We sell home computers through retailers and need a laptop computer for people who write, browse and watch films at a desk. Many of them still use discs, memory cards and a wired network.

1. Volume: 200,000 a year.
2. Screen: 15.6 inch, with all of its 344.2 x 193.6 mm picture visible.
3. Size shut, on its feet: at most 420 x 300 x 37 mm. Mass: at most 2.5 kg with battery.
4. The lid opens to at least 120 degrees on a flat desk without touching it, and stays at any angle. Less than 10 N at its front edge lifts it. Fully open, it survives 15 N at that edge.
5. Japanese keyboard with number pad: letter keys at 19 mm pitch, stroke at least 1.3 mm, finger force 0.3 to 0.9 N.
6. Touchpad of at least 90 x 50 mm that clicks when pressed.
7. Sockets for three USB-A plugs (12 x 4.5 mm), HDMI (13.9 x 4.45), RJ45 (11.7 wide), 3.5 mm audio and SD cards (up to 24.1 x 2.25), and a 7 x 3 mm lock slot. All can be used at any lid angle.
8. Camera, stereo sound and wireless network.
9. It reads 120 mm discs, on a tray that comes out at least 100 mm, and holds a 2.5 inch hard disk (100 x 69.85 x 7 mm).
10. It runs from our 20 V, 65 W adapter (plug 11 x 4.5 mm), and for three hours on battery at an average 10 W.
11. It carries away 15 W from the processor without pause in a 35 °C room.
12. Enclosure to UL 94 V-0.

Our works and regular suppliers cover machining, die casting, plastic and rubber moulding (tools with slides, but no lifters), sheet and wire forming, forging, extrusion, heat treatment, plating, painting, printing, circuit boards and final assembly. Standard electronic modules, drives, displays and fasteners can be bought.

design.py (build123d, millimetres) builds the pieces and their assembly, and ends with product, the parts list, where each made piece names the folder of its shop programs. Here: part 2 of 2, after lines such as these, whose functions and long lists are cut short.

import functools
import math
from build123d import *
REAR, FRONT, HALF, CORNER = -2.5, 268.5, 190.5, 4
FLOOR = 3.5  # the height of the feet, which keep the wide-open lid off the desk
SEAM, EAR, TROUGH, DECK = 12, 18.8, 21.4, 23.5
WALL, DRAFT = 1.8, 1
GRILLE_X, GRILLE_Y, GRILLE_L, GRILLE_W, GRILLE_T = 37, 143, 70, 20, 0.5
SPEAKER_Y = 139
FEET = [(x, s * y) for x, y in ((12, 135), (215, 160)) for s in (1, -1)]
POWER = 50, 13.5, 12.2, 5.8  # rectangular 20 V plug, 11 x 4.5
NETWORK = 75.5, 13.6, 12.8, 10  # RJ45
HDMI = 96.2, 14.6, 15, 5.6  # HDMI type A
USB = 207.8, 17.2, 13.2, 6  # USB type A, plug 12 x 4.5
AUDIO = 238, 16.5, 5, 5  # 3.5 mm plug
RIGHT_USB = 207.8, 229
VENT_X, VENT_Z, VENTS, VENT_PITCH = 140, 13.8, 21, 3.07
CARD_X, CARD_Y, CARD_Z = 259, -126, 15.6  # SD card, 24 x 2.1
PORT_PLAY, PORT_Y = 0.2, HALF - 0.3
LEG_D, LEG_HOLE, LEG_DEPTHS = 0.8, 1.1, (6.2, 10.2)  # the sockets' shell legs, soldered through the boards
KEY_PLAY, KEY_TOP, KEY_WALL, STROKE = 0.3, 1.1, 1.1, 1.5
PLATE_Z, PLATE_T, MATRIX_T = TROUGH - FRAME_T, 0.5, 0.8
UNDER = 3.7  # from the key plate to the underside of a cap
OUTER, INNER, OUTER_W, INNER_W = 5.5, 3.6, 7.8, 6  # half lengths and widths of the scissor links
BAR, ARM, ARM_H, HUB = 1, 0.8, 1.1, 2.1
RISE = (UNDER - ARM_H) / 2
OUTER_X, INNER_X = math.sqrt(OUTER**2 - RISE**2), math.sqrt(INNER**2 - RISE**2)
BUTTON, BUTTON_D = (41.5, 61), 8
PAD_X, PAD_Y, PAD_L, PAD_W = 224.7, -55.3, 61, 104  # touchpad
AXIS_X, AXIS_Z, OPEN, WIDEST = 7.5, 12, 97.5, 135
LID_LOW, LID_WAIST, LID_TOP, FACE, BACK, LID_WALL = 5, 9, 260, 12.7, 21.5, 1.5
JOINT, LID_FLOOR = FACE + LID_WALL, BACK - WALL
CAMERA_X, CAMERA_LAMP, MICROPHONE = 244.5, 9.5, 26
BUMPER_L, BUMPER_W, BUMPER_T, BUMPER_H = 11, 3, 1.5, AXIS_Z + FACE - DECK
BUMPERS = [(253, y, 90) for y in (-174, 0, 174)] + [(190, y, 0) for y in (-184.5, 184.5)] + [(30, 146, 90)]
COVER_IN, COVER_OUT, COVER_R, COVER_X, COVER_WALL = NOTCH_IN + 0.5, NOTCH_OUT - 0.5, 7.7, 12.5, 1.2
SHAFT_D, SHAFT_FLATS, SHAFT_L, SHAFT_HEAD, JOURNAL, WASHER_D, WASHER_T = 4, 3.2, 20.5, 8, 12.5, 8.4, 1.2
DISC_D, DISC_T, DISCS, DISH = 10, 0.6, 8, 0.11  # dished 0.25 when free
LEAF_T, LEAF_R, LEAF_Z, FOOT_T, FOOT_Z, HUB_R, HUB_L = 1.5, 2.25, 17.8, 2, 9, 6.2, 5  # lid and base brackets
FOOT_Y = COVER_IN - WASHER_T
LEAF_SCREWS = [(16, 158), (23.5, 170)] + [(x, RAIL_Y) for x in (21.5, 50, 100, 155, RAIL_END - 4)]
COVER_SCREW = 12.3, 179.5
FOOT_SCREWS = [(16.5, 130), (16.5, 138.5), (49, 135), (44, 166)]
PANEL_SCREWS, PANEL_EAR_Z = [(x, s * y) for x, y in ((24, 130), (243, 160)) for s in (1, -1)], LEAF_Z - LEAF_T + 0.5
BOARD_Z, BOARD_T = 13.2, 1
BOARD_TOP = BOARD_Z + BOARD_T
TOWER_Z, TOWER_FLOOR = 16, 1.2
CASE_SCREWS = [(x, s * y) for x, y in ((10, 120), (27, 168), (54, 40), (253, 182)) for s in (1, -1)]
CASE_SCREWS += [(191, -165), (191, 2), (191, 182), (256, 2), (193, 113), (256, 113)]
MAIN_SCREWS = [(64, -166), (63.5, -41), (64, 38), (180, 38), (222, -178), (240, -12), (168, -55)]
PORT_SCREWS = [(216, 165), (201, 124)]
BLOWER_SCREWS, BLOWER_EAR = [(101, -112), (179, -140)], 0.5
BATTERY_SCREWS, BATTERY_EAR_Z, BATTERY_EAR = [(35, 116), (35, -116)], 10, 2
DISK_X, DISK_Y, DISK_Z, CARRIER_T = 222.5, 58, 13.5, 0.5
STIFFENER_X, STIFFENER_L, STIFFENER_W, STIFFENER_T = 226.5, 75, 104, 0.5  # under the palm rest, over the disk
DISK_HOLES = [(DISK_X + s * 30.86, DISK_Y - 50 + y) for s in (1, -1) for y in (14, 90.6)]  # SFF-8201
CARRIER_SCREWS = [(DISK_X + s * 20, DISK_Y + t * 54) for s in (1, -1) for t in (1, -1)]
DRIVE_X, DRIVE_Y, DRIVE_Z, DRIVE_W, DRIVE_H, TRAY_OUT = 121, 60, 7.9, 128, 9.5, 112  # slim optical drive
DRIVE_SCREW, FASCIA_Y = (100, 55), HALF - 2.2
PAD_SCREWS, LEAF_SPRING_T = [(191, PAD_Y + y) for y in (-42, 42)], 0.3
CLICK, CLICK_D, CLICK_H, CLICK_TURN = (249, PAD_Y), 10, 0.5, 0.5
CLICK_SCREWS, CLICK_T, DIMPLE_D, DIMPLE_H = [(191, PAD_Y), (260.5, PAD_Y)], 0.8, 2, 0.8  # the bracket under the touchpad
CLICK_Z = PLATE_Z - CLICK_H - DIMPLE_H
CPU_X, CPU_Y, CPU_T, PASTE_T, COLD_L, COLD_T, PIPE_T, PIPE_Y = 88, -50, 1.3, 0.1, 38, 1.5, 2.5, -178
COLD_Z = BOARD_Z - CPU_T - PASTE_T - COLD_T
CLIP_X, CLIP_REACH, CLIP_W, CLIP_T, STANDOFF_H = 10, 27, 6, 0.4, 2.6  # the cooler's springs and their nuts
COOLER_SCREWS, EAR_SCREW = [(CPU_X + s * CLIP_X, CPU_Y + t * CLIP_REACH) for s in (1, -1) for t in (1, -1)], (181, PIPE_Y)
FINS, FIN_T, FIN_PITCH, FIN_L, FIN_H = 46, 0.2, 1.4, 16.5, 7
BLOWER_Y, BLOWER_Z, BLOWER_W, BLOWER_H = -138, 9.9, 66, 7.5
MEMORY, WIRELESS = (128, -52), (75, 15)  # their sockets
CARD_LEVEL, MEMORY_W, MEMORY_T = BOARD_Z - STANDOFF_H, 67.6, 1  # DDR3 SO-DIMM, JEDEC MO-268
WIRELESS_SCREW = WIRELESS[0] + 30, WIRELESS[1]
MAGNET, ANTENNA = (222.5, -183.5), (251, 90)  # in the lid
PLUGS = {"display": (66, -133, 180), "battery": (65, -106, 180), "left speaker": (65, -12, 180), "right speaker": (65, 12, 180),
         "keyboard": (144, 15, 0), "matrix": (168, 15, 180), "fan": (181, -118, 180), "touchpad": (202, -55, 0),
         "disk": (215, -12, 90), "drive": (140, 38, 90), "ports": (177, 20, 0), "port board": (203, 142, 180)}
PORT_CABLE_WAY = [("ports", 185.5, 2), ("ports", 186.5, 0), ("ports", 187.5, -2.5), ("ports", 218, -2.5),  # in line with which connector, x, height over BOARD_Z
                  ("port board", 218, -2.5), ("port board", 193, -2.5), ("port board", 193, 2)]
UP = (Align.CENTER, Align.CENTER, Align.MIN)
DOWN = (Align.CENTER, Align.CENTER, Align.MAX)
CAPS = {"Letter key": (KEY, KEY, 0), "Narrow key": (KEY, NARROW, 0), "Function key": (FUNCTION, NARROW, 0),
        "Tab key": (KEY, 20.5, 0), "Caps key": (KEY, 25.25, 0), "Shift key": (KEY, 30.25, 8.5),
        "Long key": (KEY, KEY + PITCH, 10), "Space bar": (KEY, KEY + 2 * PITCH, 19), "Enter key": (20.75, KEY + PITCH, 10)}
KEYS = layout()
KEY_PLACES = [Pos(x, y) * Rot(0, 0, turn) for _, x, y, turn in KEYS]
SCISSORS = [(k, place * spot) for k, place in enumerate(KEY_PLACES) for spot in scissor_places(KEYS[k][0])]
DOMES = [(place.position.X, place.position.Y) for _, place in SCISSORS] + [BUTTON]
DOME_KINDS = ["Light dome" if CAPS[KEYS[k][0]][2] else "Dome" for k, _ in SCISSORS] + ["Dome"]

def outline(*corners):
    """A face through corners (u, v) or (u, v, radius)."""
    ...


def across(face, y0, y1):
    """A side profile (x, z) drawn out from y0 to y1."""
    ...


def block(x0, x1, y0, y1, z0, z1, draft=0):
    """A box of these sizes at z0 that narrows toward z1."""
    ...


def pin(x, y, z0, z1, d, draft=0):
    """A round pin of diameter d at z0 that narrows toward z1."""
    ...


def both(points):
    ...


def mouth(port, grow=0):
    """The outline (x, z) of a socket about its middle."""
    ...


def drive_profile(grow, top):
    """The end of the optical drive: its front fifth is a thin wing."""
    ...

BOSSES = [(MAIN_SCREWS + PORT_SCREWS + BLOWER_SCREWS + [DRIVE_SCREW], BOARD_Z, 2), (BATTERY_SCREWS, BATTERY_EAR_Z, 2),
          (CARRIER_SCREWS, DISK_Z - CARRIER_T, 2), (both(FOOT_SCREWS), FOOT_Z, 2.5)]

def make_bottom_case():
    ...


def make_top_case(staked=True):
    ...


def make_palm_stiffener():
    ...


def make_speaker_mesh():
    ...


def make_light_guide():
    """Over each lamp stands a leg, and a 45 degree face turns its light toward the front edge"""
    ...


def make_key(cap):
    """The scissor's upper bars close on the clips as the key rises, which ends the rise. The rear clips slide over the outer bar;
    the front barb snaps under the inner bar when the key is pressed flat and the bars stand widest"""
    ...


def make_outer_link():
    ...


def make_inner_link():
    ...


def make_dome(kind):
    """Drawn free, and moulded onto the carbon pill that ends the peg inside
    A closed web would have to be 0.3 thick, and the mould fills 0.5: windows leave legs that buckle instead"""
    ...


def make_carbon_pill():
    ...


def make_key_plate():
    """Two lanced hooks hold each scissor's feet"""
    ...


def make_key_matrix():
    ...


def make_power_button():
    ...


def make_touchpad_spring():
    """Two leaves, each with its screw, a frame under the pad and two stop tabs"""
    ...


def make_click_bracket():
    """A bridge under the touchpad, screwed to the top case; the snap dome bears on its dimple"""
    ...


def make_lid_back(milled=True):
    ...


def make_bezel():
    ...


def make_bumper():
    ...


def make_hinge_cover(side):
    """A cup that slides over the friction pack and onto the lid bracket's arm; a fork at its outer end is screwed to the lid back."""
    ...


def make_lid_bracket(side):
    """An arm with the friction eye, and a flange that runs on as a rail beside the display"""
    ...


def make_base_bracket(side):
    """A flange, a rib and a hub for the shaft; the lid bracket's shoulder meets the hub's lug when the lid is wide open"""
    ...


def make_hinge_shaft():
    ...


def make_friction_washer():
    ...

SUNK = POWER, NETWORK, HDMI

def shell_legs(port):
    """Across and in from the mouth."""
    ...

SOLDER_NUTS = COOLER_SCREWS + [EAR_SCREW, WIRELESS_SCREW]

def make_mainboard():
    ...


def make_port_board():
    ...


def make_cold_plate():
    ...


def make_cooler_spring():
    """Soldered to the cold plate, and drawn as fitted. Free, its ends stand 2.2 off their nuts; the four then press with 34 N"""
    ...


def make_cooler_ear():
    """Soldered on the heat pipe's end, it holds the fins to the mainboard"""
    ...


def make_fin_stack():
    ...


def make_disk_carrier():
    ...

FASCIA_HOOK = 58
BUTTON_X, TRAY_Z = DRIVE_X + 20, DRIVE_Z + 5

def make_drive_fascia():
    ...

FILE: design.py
# ---------------------------------------------------------------- bought parts

def make_ring(bore, d, z0, z1):
    return pin(0, 0, z0, z1, d) - pin(0, 0, z0, z1, bore)


def make_screw(d, length, head, high):
    with BuildPart() as screw:
        Cylinder(head / 2, high, align=UP)
        fillet(screw.edges().group_by(Axis.Z)[-1], high / 2)
        Cylinder(d / 2, length, align=DOWN)
        with Locations((0, 0, high)):
            for turn in (0, 90):
                Box(d, d / 4, high, rotation=(0, 0, turn), mode=Mode.SUBTRACT)
    return screw.part


def make_disc_spring():
    with BuildPart() as disc:
        with BuildSketch(Plane.XZ):
            add(outline((2.1, DISH), (DISC_D / 2, 0), (DISC_D / 2, DISC_T), (2.1, DISC_T + DISH)))  # DIN 2093, 10 x 4.2 x 0.6
        revolve(axis=Axis.Z)
    return disc.part


def make_lock_nut():
    with BuildPart() as nut:
        with BuildSketch():
            RegularPolygon(3.5, 6, major_radius=False)
        extrude(amount=3.2)
        Cylinder(3.3, 5, align=UP)
        Cylinder(SHAFT_D / 2, 5, align=UP, mode=Mode.SUBTRACT)
    return nut.part


def make_socket(port, depth):
    """Its mouth is at y = 0 and the board's upper face at z = 0; one that is sunk into the board's edge has a solder flange."""
    z = port[1] - BOARD_TOP
    with BuildPart() as socket:
        add(across(Pos(0, z) * mouth(port), 0, depth))
        if port is AUDIO:
            add(block(-3, 3, WALL + 0.4, depth, 0, z + 2.5))
        else:
            for x, y in shell_legs(port):
                add([block(0, x + math.copysign(0.5, x), y - 0.5, y + 0.5, 0, 0.6), pin(x, y, 0, -BOARD_T - 0.6, LEG_D)])
        if port in SUNK:
            add(block(-port[2] / 2, port[2] / 2, depth - 1, depth + 5, 0, 1.5))
        if port is NETWORK:
            add([block(-5.95, 5.95, 0, 12, z - 4.5, z + 2.35), block(-3.1, 3.1, 0, 12, z, z + 4.5)], mode=Mode.SUBTRACT)
        else:
            add(across(Pos(0, z) * mouth(port, -0.7 if port is AUDIO else -0.45), 0, depth - 2), mode=Mode.SUBTRACT)
        if port is USB:
            add(block(-5.5, 5.5, 0.6, depth - 1, z + 0.3, z + 2.1))
        if port is HDMI:
            add(block(-5.5, 5.5, 0.8, depth - 1, z - 0.4, z + 0.9))
        if port is POWER:
            add(across(Pos(0, z) * Face(Wire.make_circle(0.4)), 1, depth - 1))
    return socket.part


def make_card_reader():
    return block(-28, 0, -13.5, 13.5, 0, 2.9) - block(-26, 0, -12.1, 12.1, 0.25, 2.55) - Solid.extrude(Pos(0, 0, 0.25) * outline((-2, -12.1), (0, -12.8), (0, 12.8), (-2, 12.1)), (0, 0, 2.3))


def make_card_socket(width, latches):
    """Hangs under the mainboard; the card's edge is at x = 0."""
    with BuildPart() as socket:
        add(block(-3.5, 4.5, -width / 2 - 2, width / 2 + 2, CARD_LEVEL - 2, BOARD_Z))
        if latches:
            add([block(4, 22, s * (width / 2 - 0.5), s * (width / 2 + 2), CARD_LEVEL - 2, BOARD_Z) for s in (1, -1)])
        add(block(0, 22, -width / 2, width / 2, CARD_LEVEL - (MEMORY_T if latches else 0.8), CARD_LEVEL), mode=Mode.SUBTRACT)
        if latches:
            add([pin(18, s * (width / 2 + 0.5), CARD_LEVEL - MEMORY_T, CARD_LEVEL, 2) for s in (1, -1)])
    return socket.part


def make_memory():
    card = block(0, 30, -MEMORY_W / 2, MEMORY_W / 2, -MEMORY_T, 0).cut(*[pin(18, s * (MEMORY_W / 2 + 0.5), -2, 1, 2.1) for s in (1, -1)])
    return card.fuse(*[block(9, 21, y - 5, y + 5, -MEMORY_T - 1.2, 1.2) for y in (-24, -9, 9, 24)])


def make_wireless_card():
    return block(0, 30, -11, 11, -0.8, 0) + block(6, 24, -10, 10, -2.2, -0.8) - pin(30, 0, -1, 1, 2.4)  # M.2 2230


def make_heat_pipe():
    with BuildPart() as pipe:
        with BuildLine():
            FilletPolyline((CPU_X, CPU_Y + COLD_L / 2), (CPU_X, PIPE_Y), (EAR_SCREW[0] - 4, PIPE_Y), radius=18)
        with BuildSketch(Plane.XZ.offset(-CPU_Y - COLD_L / 2)), Locations((CPU_X, 0)):
            SlotOverall(8, PIPE_T)
        sweep()
    return pipe.part


def make_blower():
    r = BLOWER_W / 2
    with BuildPart() as blower:
        with BuildSketch():
            add(outline((-r, -r), (r, -r), (r, r, 28), (-r, r, 6)))
        extrude(amount=BLOWER_H)
        add([pin(0, 0, 0.5, BLOWER_H - 0.5, 60), block(-r + 1, r - 1, -r, 0, 0.5, BLOWER_H - 0.5), pin(0, 0, 0, 1, 42)], mode=Mode.SUBTRACT)
        add(pin(0, 0, 1.5, BLOWER_H, 3))
        for x, y in BLOWER_SCREWS:
            x, y, z = x - VENT_X, y - BLOWER_Y, BOARD_TOP - BLOWER_Z
            add(block(x + math.copysign(3, x), math.copysign(r - 1, x), y - 3, y + 3, z, z + BLOWER_EAR) - pin(x, y, 0, BLOWER_H, 2.4))
    return blower.part


def make_impeller():
    with BuildPart() as impeller:
        with BuildSketch(Plane.XY.offset(1)):
            Circle(11)
            with PolarLocations(18, 24, start_angle=8):
                Rectangle(17, 0.6, rotation=15)
        extrude(amount=BLOWER_H - 2)
        add(pin(0, 0, 1.45, BLOWER_H, 3.1), mode=Mode.SUBTRACT)
    return impeller.part


def make_optical_drive():
    x0, x1, top = DRIVE_X - DRIVE_W / 2, DRIVE_X + DRIVE_W / 2, DRIVE_Z + DRIVE_H
    x, y = DRIVE_SCREW
    with BuildPart() as drive:
        add(across(drive_profile(0, top), DRIVE_Y, FASCIA_Y - 1.5))
        add(block(x0 + 0.9, x1 - 0.9, DRIVE_Y + 2, HALF, TRAY_Z - 0.1, top - 0.5), mode=Mode.SUBTRACT)
        add(block(x0 + 6.9, x0 + 15.1, DRIVE_Y + 2, DRIVE_Y + 10 + TRAY_OUT, DRIVE_Z + 1, TRAY_Z), mode=Mode.SUBTRACT)
        add(block(x - 4, x + 4, y - 4, DRIVE_Y + 1, BOARD_Z, BOARD_TOP) - pin(x, y, 0, top, 2.4))
    return drive.part


def make_drive_tray():
    x0, top = DRIVE_X - DRIVE_W / 2, DRIVE_Z + DRIVE_H - 0.6
    with BuildPart() as tray:
        add(block(x0 + 1, x0 + DRIVE_W - 1, DRIVE_Y + 2, FASCIA_Y, TRAY_Z, top))
        add(block(x0 + 7, x0 + 15, DRIVE_Y + 2, DRIVE_Y + 10, DRIVE_Z + 1.2, TRAY_Z))
        add(Pos(DRIVE_X, DRIVE_Y + 65) * make_ring(15, 121, top - 1.6, top), mode=Mode.SUBTRACT)  # bed of a 120 mm disc
        add(block(BUTTON_X - 6, BUTTON_X + 6, FASCIA_Y, HALF - 0.2, TRAY_Z + 0.5, TRAY_Z + 3.1))
        for s in (1, -1):
            for out, y in ((0.05, FASCIA_Y), (1, FASCIA_Y - 6.95)):
                add(block(DRIVE_X + s * (FASCIA_HOOK - 2), DRIVE_X + s * (FASCIA_HOOK + out), FASCIA_Y - 10, y, TRAY_Z + 0.5, TRAY_Z + 3.1), mode=Mode.SUBTRACT)
    return tray.part


def make_hard_disk():
    body = block(DISK_X - 34.925, DISK_X + 34.925, DISK_Y - 50, DISK_Y + 50, 0, 7)  # SFF-8201
    return body.cut(*[pin(x, y, 0, 4, 3) for x, y in DISK_HOLES])


def make_battery():
    with BuildPart() as battery:
        add(block(4, 49, -111.5, 111.5, FLOOR + WALL + 0.4, 16.7))
        fillet(battery.edges().filter_by(Axis.Y), 1.5)
        add([block(x - 4, x + 4, y - 5, y + 5, BATTERY_EAR_Z, BATTERY_EAR_Z + BATTERY_EAR) - pin(x, y, 0, 20, 2.4) for x, y in BATTERY_SCREWS])
    return battery.part

def make_speaker():
    with BuildPart() as speaker:
        Box(18, 44, 4.2, align=DOWN)
        with BuildSketch():
            SlotOverall(38, 13, rotation=90)
        extrude(amount=-0.8, mode=Mode.SUBTRACT)
    return speaker.part


def make_touchpad():
    with BuildPart() as pad:
        with BuildSketch(Plane.XY.offset(DECK - 0.2)):
            RectangleRounded(PAD_L, PAD_W, 0.7)
        extrude(amount=-1.6)
        add(block(-PAD_L / 2 + 7, PAD_L / 2, -PAD_W / 2 + 2, PAD_W / 2 - 2, PLATE_Z, DECK - 1))
    return pad.part


def make_snap_dome():
    """Drawn free. The click bracket's dimple presses it in by 0.05"""
    r, h, t = CLICK_D / 2, CLICK_H + 0.05, 0.08
    with BuildPart() as dome:
        with BuildSketch(Plane.XZ):
            add(outline((0, -h), (1.2, -h), (r, -t), (r, 0), (r - 0.3, 0), (1.1, t - h), (0, t - h)))
        revolve(axis=Axis.Z)
    return dome.part


def make_display():
    with BuildPart() as panel:
        add(block(28, 238.5, -179.75, 179.75, JOINT, JOINT + 3.2))
        add([block(x - 4.5, x + 4.5, y - 4, y + 4, PANEL_EAR_Z - 0.5, PANEL_EAR_Z) - pin(x, y, 0, BACK, 3) for x, y in PANEL_SCREWS])
        add(block(19, 28, -110, 110, JOINT + 1.5, JOINT + 3.2))
    return panel.part


def make_camera():
    with BuildPart() as camera:
        add(block(-4, 4, -32, 32, JOINT + 0.3, LID_FLOOR))
        add([pin(0, 0, FACE + 0.3, JOINT + 1, 6.6), pin(0, CAMERA_LAMP, FACE + 0.3, JOINT + 1, 2.6)])
        add(pin(0, 0, FACE, FACE + 0.6, 4), mode=Mode.SUBTRACT)
    return camera.part


if __name__ == "__main__":
    LID = Pos(AXIS_X, 0, AXIS_Z) * Rot(0, -OPEN, 0)
    FLIP, PLATE, MIDDLE = Rot(180, 0, 0), Pos(0, 0, PLATE_Z), Pos(0, 0, UNDER / 2)
    SIDES = (1, -1)

    def on_shaft(side, y):
        return Pos(AXIS_X, side * y, AXIS_Z) * Rot(-90 * side, 0, 0)

    def at(places, z, turn=Location()):
        return [Pos(x, y, z) * turn for x, y in places]

    def caps(cap):
        key = make_key(cap)
        return [PLATE * place * key for (kind, *_), place in zip(KEYS, KEY_PLACES) if kind == cap]

    def copies(part, places):
        return [place * part for place in places]

    def port(spec, depth):
        return Pos(spec[0], -PORT_Y, BOARD_TOP) * make_socket(spec, depth)

    def domes(kind):
        return copies(make_dome(kind), at([place for place, its in zip(DOMES, DOME_KINDS) if its == kind], PLATE_Z - PLATE_T))

    pack, pair = COVER_IN + LEAF_T + WASHER_T, 2 * DISC_T + DISH
    discs = [Pos(0, 0, i // 2 * pair + i % 2 * DISC_T) * (Location() if i // 2 % 2 else Pos(0, 0, DISC_T + DISH) * FLIP) for i in range(DISCS)]
    outer_lean, inner_lean = (math.degrees(math.asin(RISE / half)) for half in (OUTER, INNER))
    usb = make_socket(USB, 14)
    m2_inserts = [p for places, z, d in BOSSES if d == 2 for p in at(places, z)] + at(CASE_SCREWS, TOWER_Z, FLIP)
    m2_inserts += at(PAD_SCREWS, PLATE_Z, FLIP) + at(CLICK_SCREWS, CLICK_Z, FLIP)
    m2_screws = {"boards": at(MAIN_SCREWS + PORT_SCREWS + [DRIVE_SCREW], BOARD_TOP), "blower": at(BLOWER_SCREWS, BOARD_TOP + BLOWER_EAR),
                 "battery": at(BATTERY_SCREWS, BATTERY_EAR_Z + BATTERY_EAR), "case": at(CASE_SCREWS, TOWER_Z - TOWER_FLOOR, FLIP)}
    short_screws = {"pad": at(PAD_SCREWS, PLATE_Z - LEAF_SPRING_T, FLIP), "click": at(CLICK_SCREWS, CLICK_Z - CLICK_T, FLIP),
                    "cooler": at(COOLER_SCREWS, CARD_LEVEL - CLIP_T, FLIP) + at([EAR_SCREW], COLD_Z, FLIP),
                    "wireless": at([WIRELESS_SCREW], CARD_LEVEL - 0.8, FLIP), "carrier": at(CARRIER_SCREWS, DISK_Z)}
    lid_inserts = [LID * p for p in at(both(LEAF_SCREWS + [COVER_SCREW]), LEAF_Z, FLIP) + at(PANEL_SCREWS, PANEL_EAR_Z, FLIP)]
    lid_screws = [LID * p for p in at(both(LEAF_SCREWS + [COVER_SCREW]) + PANEL_SCREWS, LEAF_Z - LEAF_T, FLIP)]

    assembly = Compound(children=[
        Location() * make_bottom_case(),  # Bottom case-1
        Location() * make_top_case(),  # Top case-1
        *copies(make_speaker_mesh(), at(both([(GRILLE_X, GRILLE_Y)]), DECK - GRILLE_T)),  # Speaker mesh
        Pos(STIFFENER_X, DISK_Y, DECK - WALL - STIFFENER_T) * make_palm_stiffener(),  # Palm stiffener-1
        Location() * make_light_guide(),  # Light guide-1
        PLATE * make_key_plate(),  # Key plate-1
        PLATE * Pos(0, 0, -PLATE_T - MATRIX_T) * make_key_matrix(),  # Key matrix-1
        *copies(make_outer_link(), [PLATE * place * MIDDLE * Rot(0, -outer_lean, 0) for _, place in SCISSORS]),  # Outer link
        *copies(make_inner_link(), [PLATE * place * MIDDLE * Rot(0, inner_lean, 0) for _, place in SCISSORS]),  # Inner link
        *domes("Dome"),  # Dome
        *domes("Light dome"),  # Light dome
        *copies(make_carbon_pill(), at(DOMES, PLATE_Z - PLATE_T)),  # Carbon pill
        *caps("Letter key"),  # Letter key
        *caps("Narrow key"),  # Narrow key
        *caps("Function key"),  # Function key
        *caps("Tab key"),  # Tab key
        *caps("Caps key"),  # Caps key
        *caps("Shift key"),  # Shift key
        *caps("Long key"),  # Long key
        *caps("Space bar"),  # Space bar
        *caps("Enter key"),  # Enter key
        Pos(*BUTTON, PLATE_Z) * make_power_button(),  # Power button-1
        Pos(0, 0, PLATE_Z - LEAF_SPRING_T) * make_touchpad_spring(),  # Touchpad spring-1
        Pos(PAD_X, PAD_Y) * make_touchpad(),  # Touchpad-1
        Pos(*CLICK, PLATE_Z) * make_snap_dome(),  # Snap dome-1
        Pos(0, 0, CLICK_Z - CLICK_T) * make_click_bracket(),  # Click bracket-1
        LID * make_lid_back(),  # Lid back-1
        LID * make_bezel(),  # Bezel-1
        *copies(make_bumper(), [LID * Pos(x, y, FACE - BUMPER_H) * Rot(0, 0, turn) for x, y, turn in BUMPERS]),  # Bumper
        LID * make_display(),  # Display-1
        LID * Pos(CAMERA_X, 0) * make_camera(),  # Camera-1
        LID * Pos(*MAGNET, JOINT) * pin(0, 0, 0, 4, 6),  # Lid magnet-1
        *copies(block(-4, 4, -20, 20, -0.5, 0), [LID * p for p in at(both([ANTENNA]), LID_FLOOR)]),  # Antenna
        LID * make_hinge_cover(1),  # Right hinge cover-1
        LID * make_hinge_cover(-1),  # Left hinge cover-1
        LID * make_lid_bracket(1),  # Right lid bracket-1
        LID * make_lid_bracket(-1),  # Left lid bracket-1
        Location() * make_base_bracket(1),  # Right base bracket-1
        Location() * make_base_bracket(-1),  # Left base bracket-1
        *copies(make_hinge_shaft(), [on_shaft(s, FOOT_Y - HUB_L) for s in SIDES]),  # Hinge shaft
        *copies(make_friction_washer(), [on_shaft(s, y) for s in SIDES for y in (FOOT_Y, pack - WASHER_T)]),  # Friction washer
        *copies(make_disc_spring(), [on_shaft(s, pack) * disc for s in SIDES for disc in discs]),  # Disc spring
        *copies(make_lock_nut(), [on_shaft(s, pack + DISCS / 2 * pair) for s in SIDES]),  # Lock nut
        Pos(0, 0, BOARD_Z) * make_mainboard(),  # Mainboard-1
        Pos(0, 0, BOARD_Z) * make_port_board(),  # Port board-1
        port(POWER, 14),  # Power jack-1
        port(NETWORK, 14),  # Network jack-1
        port(HDMI, 14),  # HDMI socket-1
        port(AUDIO, 16),  # Audio jack-1
        *copies(usb, [Pos(USB[0], -PORT_Y, BOARD_TOP)] + [Pos(x, PORT_Y, BOARD_TOP) * Rot(0, 0, 180) for x in RIGHT_USB]),  # USB socket
        Pos(CARD_X, CARD_Y, BOARD_TOP) * make_card_reader(),  # Card reader-1
        Pos(CPU_X, CPU_Y, BOARD_Z) * block(-12, 12, -21, 21, -CPU_T, 0),  # Processor-1
        Pos(MEMORY) * make_card_socket(MEMORY_W, True),  # Memory socket-1
        Pos(*MEMORY, CARD_LEVEL) * make_memory(),  # Memory module-1
        Pos(WIRELESS) * make_card_socket(22, False),  # Wireless socket-1
        Pos(*WIRELESS, CARD_LEVEL) * make_wireless_card(),  # Wireless card-1
        *copies(make_ring(2, 4.4, 0, STANDOFF_H), at(SOLDER_NUTS, CARD_LEVEL)),  # Solder nut
        Pos(CPU_X, CPU_Y, COLD_Z + COLD_T) * block(-6, 6, -14, 14, 0, PASTE_T),  # Thermal pad-1
        Pos(CPU_X, CPU_Y, COLD_Z) * make_cold_plate(),  # Cold plate-1
        Pos(0, 0, COLD_Z - PIPE_T / 2) * make_heat_pipe(),  # Heat pipe-1
        Plane((VENT_X - ((FINS - 1) * FIN_PITCH + FIN_T) / 2, BLOWER_Y - BLOWER_W / 2 - FIN_L - 0.3, COLD_Z), (0, 1, 0), (1, 0, 0)).location * make_fin_stack(),  # Fin stack-1
        *copies(make_cooler_spring(), at([(x, CPU_Y) for x, _ in COOLER_SCREWS[::2]], COLD_Z - CLIP_T)),  # Cooler spring
        Pos(*EAR_SCREW, COLD_Z) * make_cooler_ear(),  # Cooler ear-1
        Pos(VENT_X, BLOWER_Y, BLOWER_Z) * make_blower(),  # Blower-1
        Pos(VENT_X, BLOWER_Y, BLOWER_Z) * make_impeller(),  # Impeller-1
        Location() * make_optical_drive(),  # Optical drive-1
        Location() * make_drive_tray(),  # Drive tray-1
        Location() * make_drive_fascia(),  # Drive fascia-1
        Pos(0, 0, DISK_Z) * make_hard_disk(),  # Hard disk-1
        Pos(0, 0, DISK_Z - CARRIER_T) * make_disk_carrier(),  # Disk carrier-1
        Location() * make_battery(),  # Battery-1
        *copies(make_speaker(), at(both([(GRILLE_X, SPEAKER_Y)]), DECK - WALL)),  # Speaker
        *copies(pin(0, 0, 0, -FLOOR, 12, 15), at(FEET, FLOOR)),  # Foot
        *copies(make_ring(2, 3, -3, 0), m2_inserts),  # Insert
        *copies(make_ring(2.5, 3.5, -4, 0), at(both(FOOT_SCREWS), FOOT_Z)),  # Hinge insert
        *copies(make_ring(2, 3, -2.5, 0), lid_inserts),  # Lid insert
        *copies(make_screw(2, 4, 4, 1.6), sum(m2_screws.values(), [])),  # Screw
        *copies(make_screw(2, 3, 4, 1.6), sum(short_screws.values(), [])),  # Short screw
        *copies(make_screw(2.5, 5, 5, 0.8), at(both(FOOT_SCREWS), FOOT_Z + FOOT_T)),  # Hinge screw
        *copies(make_screw(2, 3.5, 4.5, 0.8), lid_screws),  # Lid screw
        *copies(make_screw(3, 3.5, 5, 0.8), at(DISK_HOLES, DISK_Z - CARRIER_T, FLIP)),  # Disk screw
    ])

    def names(piece, count):
        return [f"{piece}-{i + 1}" for i in range(count)]

    def numbered(piece, groups):
        numbers = iter(names(piece, sum(map(len, groups.values()))))
        return {group: [next(numbers) for _ in places] for group, places in groups.items()}

    def one(*pieces):
        return [f"{piece}-1" for piece in pieces]

    def joined(copies, to, how):
        return [[copy, f"{to}-1", how] for copy in copies]

    def put(copies, way=None, travel=30):
        return {"put": copies, **({"from": list(way), "travel": travel} if way else {})}

    def made(name, material, finish, **more):
        return {name: {"folder": name.lower().replace(" ", "_"), "material": material, "finish": finish, **more}}

    def bought(name, what, finish, **more):
        return {name: {"bought": what, "finish": finish, **more}}

    def thread(d, pitch, start, end, male=False):
        return {"male": male, "d": d, "pitch": pitch, "from": list(start), "to": list(end)}

    def locked(name, kind, d, pitch, length):
        return bought(name, f"{kind} M{d}x{length} with nylon locking patch", "zinc steel", material="cold-heading steel C10C",
                      threads=[thread(d, pitch, (0, 0, 0), (0, 0, -length), True)])

    def in_lid(x, y, z):
        return list((LID * Pos(x, y, z)).position)

    def cable(d, finish, *points):
        """Through points (x, y, z) of the base or ("lid", x, y, z), leaving each toward the next."""
        spots = [("lid", Vector(in_lid(*p[1:]))) if p[0] == "lid" else ("base", Vector(p)) for p in points]
        ways = [spots[min(i + 1, len(spots) - 1)][1] - spots[max(i - 1, 0)][1] for i in range(len(spots))]
        return {"d": d, "finish": finish, "through": [[body, list(p), list(way.normalized())] for (body, p), way in zip(spots, ways)]}

    def plug(name):
        return *PLUGS[name][:2], BOARD_TOP + 1

    def through_hinge(side, shift):
        """Round the lid bracket, through the hinge cover and along the axis into the base"""
        in_the_lid = [(24, 114, 18.6), (16, 123, 17.5), (16, 136, 17.5), (24.5, 145, 15.3), (24.5, 153, 15.3), (21, 163, 15.3), (13, 167.5, 15.5),
                      (8.5, 168.5, 15.2), (4, 169.5, 8), (0, 171, 0), (0, COVER_OUT, 0)]
        in_the_base = [(AXIS_X, 180, AXIS_Z), (20, 183, 13.5), (35, 176, 15.5), (41, 153, 15.5), (52, 148, 15.5)]
        return [("lid", x + shift, side * y, z) for x, y, z in in_the_lid] + [(x + shift, side * y, z) for x, y, z in in_the_base]

    ABOVE, BELOW, SCREEN_SIDE = (0, 0, 1), (0, 0, -1), -LID.z_axis.direction
    SHELL, GLOSS, STEEL, HANDS = "PC-ABS V0", "#17181a plastic", "stainless steel 420", {1: "Right", -1: "Left"}
    screw, short = numbered("Screw", m2_screws), numbered("Short screw", short_screws)
    insert, top_inserts = names("Insert", len(m2_inserts)), len(CASE_SCREWS + PAD_SCREWS + CLICK_SCREWS)
    lid_screw, lid_insert, bumpers = names("Lid screw", len(lid_screws)), names("Lid insert", len(lid_inserts)), names("Bumper", len(BUMPERS))
    hinge_inserts, nuts, feet = names("Hinge insert", 2 * len(FOOT_SCREWS)), names("Solder nut", len(SOLDER_NUTS)), names("Foot", len(FEET))
    cap_names = [f"{key[0]}-{sum(k[0] == key[0] for k in KEYS[:i + 1])}" for i, key in enumerate(KEYS)]
    dome_names, pills = [f"{kind}-{DOME_KINDS[:i + 1].count(kind)}" for i, kind in enumerate(DOME_KINDS)], names("Carbon pill", len(DOMES))
    links = [(f"Outer link-{i + 1}", f"Inner link-{i + 1}", cap_names[k]) for i, (k, _) in enumerate(SCISSORS)]
    ports = one("Power jack", "Network jack", "HDMI socket", "Audio jack", "USB socket", "Card reader")
    under_board = one("Processor", "Memory socket", "Wireless socket") + nuts

    TYPED = {"D": 31, "J": 35, "R": 18}
    tilt = outer_lean - math.degrees(math.asin((RISE - STROKE / 2) / OUTER))
    key_bodies, key_joints, key_loops, key_springs, key_steps, typed_links = {}, [], [], [], [], []
    for key, i in TYPED.items():
        outer, inner, cap = links[i]
        typed_links.append(links[i])
        x, y = DOMES[i]
        low, high, axis = PLATE_Z + ARM_H / 2, PLATE_Z + UNDER - ARM_H / 2, [0, -1, 0]
        key_bodies |= {f"{key} outer": [outer], f"{key} inner": [inner], f"{key} cap": [cap]}
        key_joints += [
            {"name": f"key {key}", "type": "hinge", "on": "base", "moves": f"{key} outer", "at": [x + OUTER_X, y, low], "axis": axis, "range": [0, tilt]},
            {"name": f"{key} cross", "type": "hinge", "on": f"{key} outer", "moves": f"{key} inner", "at": [x, y, (low + high) / 2], "axis": axis},
            {"name": f"{key} level", "type": "hinge", "on": f"{key} inner", "moves": f"{key} cap", "at": [x + INNER_X, y, high], "axis": axis}]
        key_loops += [{"between": ["base", f"{key} inner"], "type": "slot", "along": [1, 0, 0], "at": [x - INNER_X, y, low], "axis": axis},
                      {"between": [f"{key} cap", f"{key} outer"], "type": "slot", "along": [1, 0, 0], "at": [x - OUTER_X, y, high], "axis": axis}]
        key_springs.append({"copy": dome_names[i], "from": ["base", [x, y, PLATE_Z - PLATE_T]], "to": [f"{key} cap", [x, y, PLATE_Z + UNDER]]})
        key_steps.append([
            {"group": f"scissor {key}", "steps": [put([outer]), put([inner], ABOVE, 5)]},
            {"put": [f"@scissor {key}"], "turn": {"at": [x - INNER_X, y, low], "axis": axis, "angle": 15}, "path": [[1.5, 0, 0], [0, 0, 8]]},
            {"put": [cap], "turn": {"at": [x - OUTER_X, y, high], "axis": axis, "angle": 12}, "path": [[1.1, 0, 0.25], [0, 0, 8]]}])
    other_links = [link for link in links if link not in typed_links]

    def hinge_steps(n, side):
        out, hand = (0, side, 0), HANDS[side]
        stack = [f"{hand} base bracket-1", f"Friction washer-{2 * n - 1}", f"{hand} lid bracket-1", f"Friction washer-{2 * n}",
                 *names("Disc spring", n * DISCS)[-DISCS:], f"Lock nut-{n}", f"{hand} hinge cover-1"]
        return {"group": f"hinge {n}", "steps": [put([f"Hinge shaft-{n}"]), *[put([copy], out, 50) for copy in stack]]}

    product = {
        "name": "laptop computer",
        "yearly": 200000,
        "pieces": {
            **made("Bottom case", SHELL, GLOSS), **made("Top case", SHELL, GLOSS, set=True), **made("Lid back", SHELL, GLOSS), **made("Bezel", SHELL, GLOSS),
            **made("Right hinge cover", SHELL, GLOSS), **made("Left hinge cover", SHELL, GLOSS), **made("Drive fascia", SHELL, GLOSS),
            **made("Power button", SHELL, GLOSS), **made("Light guide", "PC V0", "clear"), **made("Speaker mesh", "galvanised steel DX51D", "black paint"),
            **made("Bumper", "rubber EPDM", "black rubber"),
            **{cap: made(cap, SHELL, "#232427 plastic")[cap] for cap in CAPS},
            **made("Outer link", "acetal (POM)", "black plastic"), **made("Inner link", "acetal (POM)", "black plastic"),
            **made("Dome", "silicone", "grey rubber"), **made("Light dome", "silicone", "blue rubber"),
            **made("Key plate", "aluminium 5052-H32", "black paint"), **made("Disk carrier", "galvanised steel DX51D", "zinc steel"),
            **made("Palm stiffener", "galvanised steel DX51D", "zinc steel"), **made("Click bracket", "galvanised steel DX51D", "zinc steel"),

            **made("Key matrix", "FR4", "green plastic"), **made("Mainboard", "FR4", "green plastic"), **made("Port board", "FR4", "green plastic"),
            **made("Touchpad spring", "stainless spring steel 301", "steel", flexible=True), **made("Cooler spring", "stainless spring steel 301", "steel", flexible=True),
            **made("Right lid bracket", STEEL, "steel"), **made("Left lid bracket", STEEL, "steel"),
            **made("Right base bracket", "zinc", "zinc"), **made("Left base bracket", "zinc", "zinc"),
            **made("Hinge shaft", "bolt steel 23MnB4", "zinc steel", threads=[thread(SHAFT_D, 0.7, (0, 0, SHAFT_L), (0, 0, JOURNAL), True)]),
            **made("Friction washer", "phosphor bronze", "phosphor bronze"),
            **made("Cold plate", "copper", "copper"), **made("Fin stack", "copper", "copper"), **made("Cooler ear", "brass C260", "brass"),
            **bought("Carbon pill", "conductive carbon-silicone contact pill 1.1 x 0.4, 100 ohm", "black rubber", material="silicone"),
            **bought("Display", "15.6 inch LCD panel with LED backlight, eDP, 4 W", "#565a66 plastic", grams=360),
            **bought("Camera", "camera module with lamp and two microphones, 3.3 V", "#9a9c9e plastic", inside="black plastic", grams=3),
            **bought("Antenna", "adhesive 2.4 and 5 GHz antenna", "copper", grams=1),
            **bought("Touchpad", "clickpad module 104 x 61, 3.3 V", "#343537 plastic", grams=28),
            **bought("Snap dome", "metal snap dome 10 mm, 1.1 N", "steel", material="stainless spring steel 301", flexible=True),
            **bought("Power jack", "rectangular DC jack 20 V 5 A", "#e0a526 plastic", grams=3),
            **bought("Network jack", "RJ45 jack with transformers, sunk", "steel", inside="black plastic", grams=4),
            **bought("HDMI socket", "HDMI type A socket, sunk", "steel", inside="black plastic", grams=2),
            **bought("USB socket", "USB 3.0 type A socket", "steel", inside="#1d58b0 plastic", grams=2),
            **bought("Audio jack", "3.5 mm headphone jack with switch", "black plastic", grams=1), **bought("Card reader", "push-push SD card socket", "steel", grams=2),
            **bought("Processor", "mobile processor, BGA 42 x 24, 15 W", "#2f5d3a plastic", grams=5),
            **bought("Memory socket", "DDR3 SO-DIMM socket, 204 pins, with latches", "black plastic", grams=4), **bought("Memory module", "DDR3L SO-DIMM 4 GB", "green plastic", grams=8),
            **bought("Wireless socket", "M.2 key E socket", "black plastic", grams=1), **bought("Wireless card", "M.2 2230 wireless card", "green plastic", grams=3),
            **bought("Solder nut", "M2 solder nut 2.6 high", "brass", material="brass C360", threads=[thread(2, 0.4, (0, 0, 0), (0, 0, STANDOFF_H))]),
            **bought("Heat pipe", "heat pipe 6 x 225, flattened to 2.5", "copper", material="copper", grams=18),
            **bought("Blower", "blower fan 5 V 2 W", "black plastic", grams=24), **bought("Impeller", "blower fan 5 V 2 W", "black plastic", grams=8),
            **bought("Optical drive", "slim optical disc drive 9.5 mm, SATA", "zinc steel", grams=80),
            **bought("Drive tray", "slim optical disc drive 9.5 mm, SATA", "black plastic", grams=60),
            **bought("Hard disk", "2.5 inch hard disk 1 TB, SATA", "aluminium", grams=90, threads=[thread(3, 0.5, (x, y, 0), (x, y, 4)) for x, y in DISK_HOLES]),
            **bought("Battery", "lithium-ion battery pack 14.4 V 40 Wh with protection and thermistor", "black plastic", grams=230),
            **bought("Speaker", "box speaker 4 ohm 2 W", "black plastic", grams=7), **bought("Disc spring", "disc spring DIN 2093 10 x 4.2 x 0.6", "blackened steel", material="spring steel"),
            **locked("Lid screw", "wafer-head screw", 2, 0.4, 3.5), **locked("Hinge screw", "wafer-head screw", 2.5, 0.45, 5),
            **locked("Disk screw", "wafer-head screw", 3, 0.5, 3.5),
            **bought("Thermal pad", "phase-change thermal pad 28 x 12 x 0.1, tacky", "grey rubber", grams=0.1),
            "Lid magnet": {"bought": "MAGNET 6x4"}, "Foot": {"bought": "FOOT 12x3.5"}, "Lock nut": {"bought": "ISO10511 M4"},
            "Insert": {"bought": "INSERT M2x3"}, "Hinge insert": {"bought": "INSERT M2.5x4"}, "Lid insert": {"bought": "INSERT M2x2.5"},
            "Screw": {"bought": "ISO7045 M2x4"}, "Short screw": {"bought": "ISO7045 M2x3"}},  # also ordered with the locking patch
        "bodies": {
            "base": ["Bottom case-1"],
            "lid": one("Lid back", "Bezel", "Display", "Camera", "Lid magnet", *[f"{hand} {piece}" for hand in HANDS.values() for piece in ("hinge cover", "lid bracket")])
            + bumpers + names("Antenna", 2) + lid_insert + lid_screw,
            "tray": one("Drive tray", "Drive fascia"), "button": ["Power button-1"], "pad": one("Touchpad", "Snap dome", "Touchpad spring"), "impeller": ["Impeller-1"], **key_bodies},
        "joins": [
            *joined(insert[:-top_inserts] + hinge_inserts, "Bottom case", "press"), *joined(insert[-top_inserts:], "Top case", "press"),
            *joined(lid_insert, "Lid back", "press"), *joined(feet, "Bottom case", "glue"), *joined(one("Light guide", "Palm stiffener") + names("Speaker", 2) + names("Speaker mesh", 2), "Top case", "glue"),
            *joined(one("Camera") + names("Antenna", 2), "Lid back", "glue"), *joined(bumpers + one("Lid magnet", "Display"), "Bezel", "glue"),
            ["Bezel-1", "Lid back-1", "snap"], ["Drive fascia-1", "Drive tray-1", "snap"],
            ["Top case-1", "Key plate-1", "stake"], ["Key matrix-1", "Key plate-1", "glue"], *joined(one("Touchpad spring", "Snap dome"), "Touchpad", "glue"),
            *joined(ports + under_board, "Mainboard", "solder"), *joined(names("USB socket", 3)[1:], "Port board", "solder"),
            *joined(one("Cold plate", "Fin stack", "Cooler ear"), "Heat pipe", "solder"), *joined(names("Cooler spring", 2), "Cold plate", "solder"),
            *[[dome, pill, "overmould"] for dome, pill in zip(dome_names, pills)], ["Thermal pad-1", "Cold plate-1", "glue"], ["Memory module-1", "Memory socket-1", "snap"],
            *[[a, b, "snap"] for outer, inner, cap in links for a, b in ((outer, "Key plate-1"), (inner, outer), (cap, inner))],
            *[[a, b, "snap"] for outer, inner, cap in other_links for a, b in ((inner, "Key plate-1"), (cap, outer))]],
        "joints": [
            {"name": "lid", "type": "hinge", "on": "base", "moves": "lid", "at": [AXIS_X, 0, AXIS_Z], "axis": [0, -1, 0], "range": [-OPEN, WIDEST - OPEN],
             "holds_by": ["Friction washer-1", "Right lid bracket-1"]},
            {"name": "tray", "type": "slide", "on": "base", "moves": "tray", "at": [DRIVE_X, HALF, TRAY_Z], "axis": [0, 1, 0], "range": [0, TRAY_OUT],
             "holds_by": one("Drive tray", "Optical drive")},  # by the latch inside the drive
            {"name": "power", "type": "slide", "on": "base", "moves": "button", "at": [*BUTTON, DECK], "axis": list(BELOW), "range": [0, STROKE]},
            {"name": "click", "type": "hinge", "on": "base", "moves": "pad", "at": [PAD_X - PAD_L / 2 + 3, PAD_Y, PLATE_Z], "axis": [0, 1, 0],
             "range": [0, CLICK_TURN], "flexes": "Touchpad spring-1"},
            {"name": "fan", "type": "hinge", "on": "base", "moves": "impeller", "at": [VENT_X, BLOWER_Y, BLOWER_Z], "axis": list(ABOVE)},
            *key_joints],
        "loops": key_loops,
        "bends": [["Snap dome-1", "Click bracket-1"]],
        "stops": [{"joint": "lid", "at": -OPEN, "between": ["Bumper-2", "Top case-1"]},
                  {"joint": "lid", "at": WIDEST - OPEN, "between": ["Right lid bracket-1", "Right base bracket-1"]},
                  {"joint": "click", "at": 0, "between": ["Touchpad spring-1", "Top case-1"]}],
        "springs": [*key_springs, {"copy": dome_names[-1], "from": ["base", [*BUTTON, PLATE_Z - PLATE_T]], "to": ["button", [*BUTTON, PLATE_Z + UNDER]]}],
        "cables": [  # the display and camera share one plug
            cable(1.8, "black rubber", ("lid", 24, -100, JOINT + 3.2), ("lid", 24, -102, 18.6), *through_hinge(-1, -0.7), plug("display")),
            cable(1.2, "black rubber", ("lid", CAMERA_X - 4, 0, 18.6), ("lid", 200, -20, 18.6), ("lid", 40, -105, 18.6), *through_hinge(-1, 0.9), plug("display")),
            *[cable(1.1, "grey rubber", ("lid", ANTENNA[0] - 4, s * ANTENNA[1], 19.2), ("lid", 200, s * ANTENNA[1], 18.6), ("lid", 40, 105 + s, 18.6),
                    *through_hinge(1, 0.6 * s), (53, 110, 13.5), (54, 54, 8.5), (90, 36, 7.5), (96, WIRELESS[1] + 6 * s + 2, 7),
                    (WIRELESS[0] + 22, WIRELESS[1] + 6 * s, CARD_LEVEL - 2.2)) for s in SIDES],
            *[cable(1.6, "black rubber", (30, s * (SPEAKER_Y - 22), 19), (28, s * 60, 18.5), (48, s * 16, 18.5), (57, s * 12, 15.5), plug(f"{hand.lower()} speaker"))
              for s, hand in HANDS.items()],
            cable(2.5, "black rubber", (49, PLUGS["battery"][1], 14.5), (56, PLUGS["battery"][1], 15.7), plug("battery")),
            cable(1.6, "black rubber", (168.6, PLUGS["fan"][1], 15.5), plug("fan")),
            cable(1.5, "white plastic", plug("keyboard"), (152, 10, 16), (152, -55, 16), (160, -55, 16), (160, 10, 16),
                  (*PLUGS["matrix"][:2], PLATE_Z - PLATE_T - MATRIX_T - 1)),
            cable(1.2, "white plastic", plug("touchpad"), (210, -60, 15.5), (210, -115, 16), (218, -115, 16), (218, -80, 16), (PAD_X, PAD_Y - 20, PLATE_Z)),
            cable(1.5, "white plastic", plug("disk"), (PLUGS["disk"][0], DISK_Y - 50, DISK_Z + 2)),
            cable(1.5, "white plastic", plug("drive"), (PLUGS["drive"][0], DRIVE_Y, BOARD_TOP + 1)),
            # 36 ways, 18.5 wide, with its contacts on opposite faces, and laid in before the disk: it runs under the disk and the port board,
            # and its two folds to the left and its turn round that board's edge bring pin 1 to pin 1
            cable(2, "white plastic", plug("ports"), *[(x, PLUGS[end][1], BOARD_Z + z) for end, x, z in PORT_CABLE_WAY], plug("port board"))],
        "order": [
            {"group": "domes", "steps": [put(pills), put(dome_names, ABOVE, 5)]},  # in their mould
            {"group": "keyboard", "steps": [
                put(one("Key plate")), put(one("Key matrix"), BELOW), *[step for steps in key_steps for step in steps[:2]],
                put([link[0] for link in other_links], ABOVE, 6), put([link[1] for link in other_links], ABOVE, 6), put(["@domes"], ABOVE, 8),
                *[steps[2] for steps in key_steps], put(sorted({link[2] for link in other_links}), ABOVE, 6)]},
            {"group": "clickpad", "steps": [put(one("Touchpad")), put(one("Touchpad spring"), BELOW), put(one("Snap dome"), BELOW)]},
            {"group": "deck", "steps": [
                put(one("Top case")), put(insert[-top_inserts:], BELOW), put(one("Power button", "Light guide", "Palm stiffener") + names("Speaker", 2), BELOW),
                put(["@keyboard"], BELOW), put(["@clickpad"], BELOW), put(one("Click bracket"), BELOW), put(short["pad"] + short["click"], BELOW),
                put(names("Speaker mesh", 2), ABOVE)]},
            *[hinge_steps(n + 1, side) for n, side in enumerate(SIDES)],
            {"group": "frame", "steps": [put(one("Bezel")), put(bumpers, SCREEN_SIDE), put(one("Lid magnet"), -SCREEN_SIDE)]},
            {"group": "screen", "steps": [
                put(one("Lid back")), put(lid_insert + one("Camera") + names("Antenna", 2), SCREEN_SIDE), put(["@hinge 1"], SCREEN_SIDE, 50),
                put(["@hinge 2"], SCREEN_SIDE, 50), put(one("Display"), SCREEN_SIDE), put(lid_screw, SCREEN_SIDE),
                {"put": ["@frame"], "path": [list(SCREEN_SIDE * 6), list(SCREEN_SIDE * 50 + LID.x_axis.direction * 30)]}]},
            {"group": "cooler", "steps": [put(one("Heat pipe")), put(one("Cold plate", "Fin stack", "Cooler ear"), ABOVE),
                                          put(names("Cooler spring", 2), BELOW), put(one("Thermal pad"), ABOVE)]},
            {"group": "computer", "steps": [
                put(one("Mainboard")), put(ports, ABOVE), put(under_board, BELOW), put(one("Memory module"), (1, 0, 0), 25),
                {"put": one("Wireless card"), "path": [[5, 0, 0], [0, 0, -10]]}, put(["@cooler"], BELOW), put(short["cooler"] + short["wireless"], BELOW)]},
            {"group": "right ports", "steps": [put(one("Port board")), put(names("USB socket", 3)[1:], ABOVE)]},
            {"group": "disk", "steps": [put(one("Hard disk")), put(one("Disk carrier"), BELOW), put(names("Disk screw", 4), BELOW)]},
            {"group": "drive", "steps": [put(one("Optical drive", "Drive tray")), put(one("Drive fascia"), (0, 1, 0))]},
            {"group": "fan", "steps": [put(one("Blower", "Impeller"))]},
            put(one("Bottom case")), put(insert[:-top_inserts] + hinge_inserts, ABOVE),
            put(["@screen"], ABOVE), put(names("Hinge screw", len(hinge_inserts)), ABOVE),
            put(["@drive"], (0, 1, 0), 150), {"put": ["@right ports"], "path": [[0, -2.2, 0], [0, 0, 30]]}, put(["@disk"], ABOVE),
            {"put": ["@computer"], "path": [[0, 2.2, 0], [0, 0, 30]]},  # the antennas are plugged to its underside first
            put(["@fan"], ABOVE), put(one("Battery"), ABOVE), put(screw["boards"] + screw["blower"] + screw["battery"] + short["carrier"], ABOVE),
            put(["@deck"], ABOVE), put(screw["case"] + feet, BELOW)],
        "show": [
            {"move": {"lid": -OPEN}, "seconds": 1.3}, {"move": {"lid": 15}, "seconds": 1.3},
            {"move": {"power": STROKE}, "seconds": 0.2}, {"move": {"power": 0}, "light": True, "seconds": 0.3},
            *[{"move": {f"key {key}": to}, "seconds": 0.15} for key in TYPED for to in (tilt, 0)],
            {"move": {"click": CLICK_TURN}, "seconds": 0.15}, {"move": {"click": 0}, "seconds": 0.15},
            {"move": {"tray": TRAY_OUT, "fan": 1440}, "seconds": 1}, {"move": {"tray": 0, "lid": 0, "fan": 2880}, "seconds": 1}],
        "spec": {"size": [None, 381, None], "grams": 2200, "volts": 20, "watts": 65},
    }
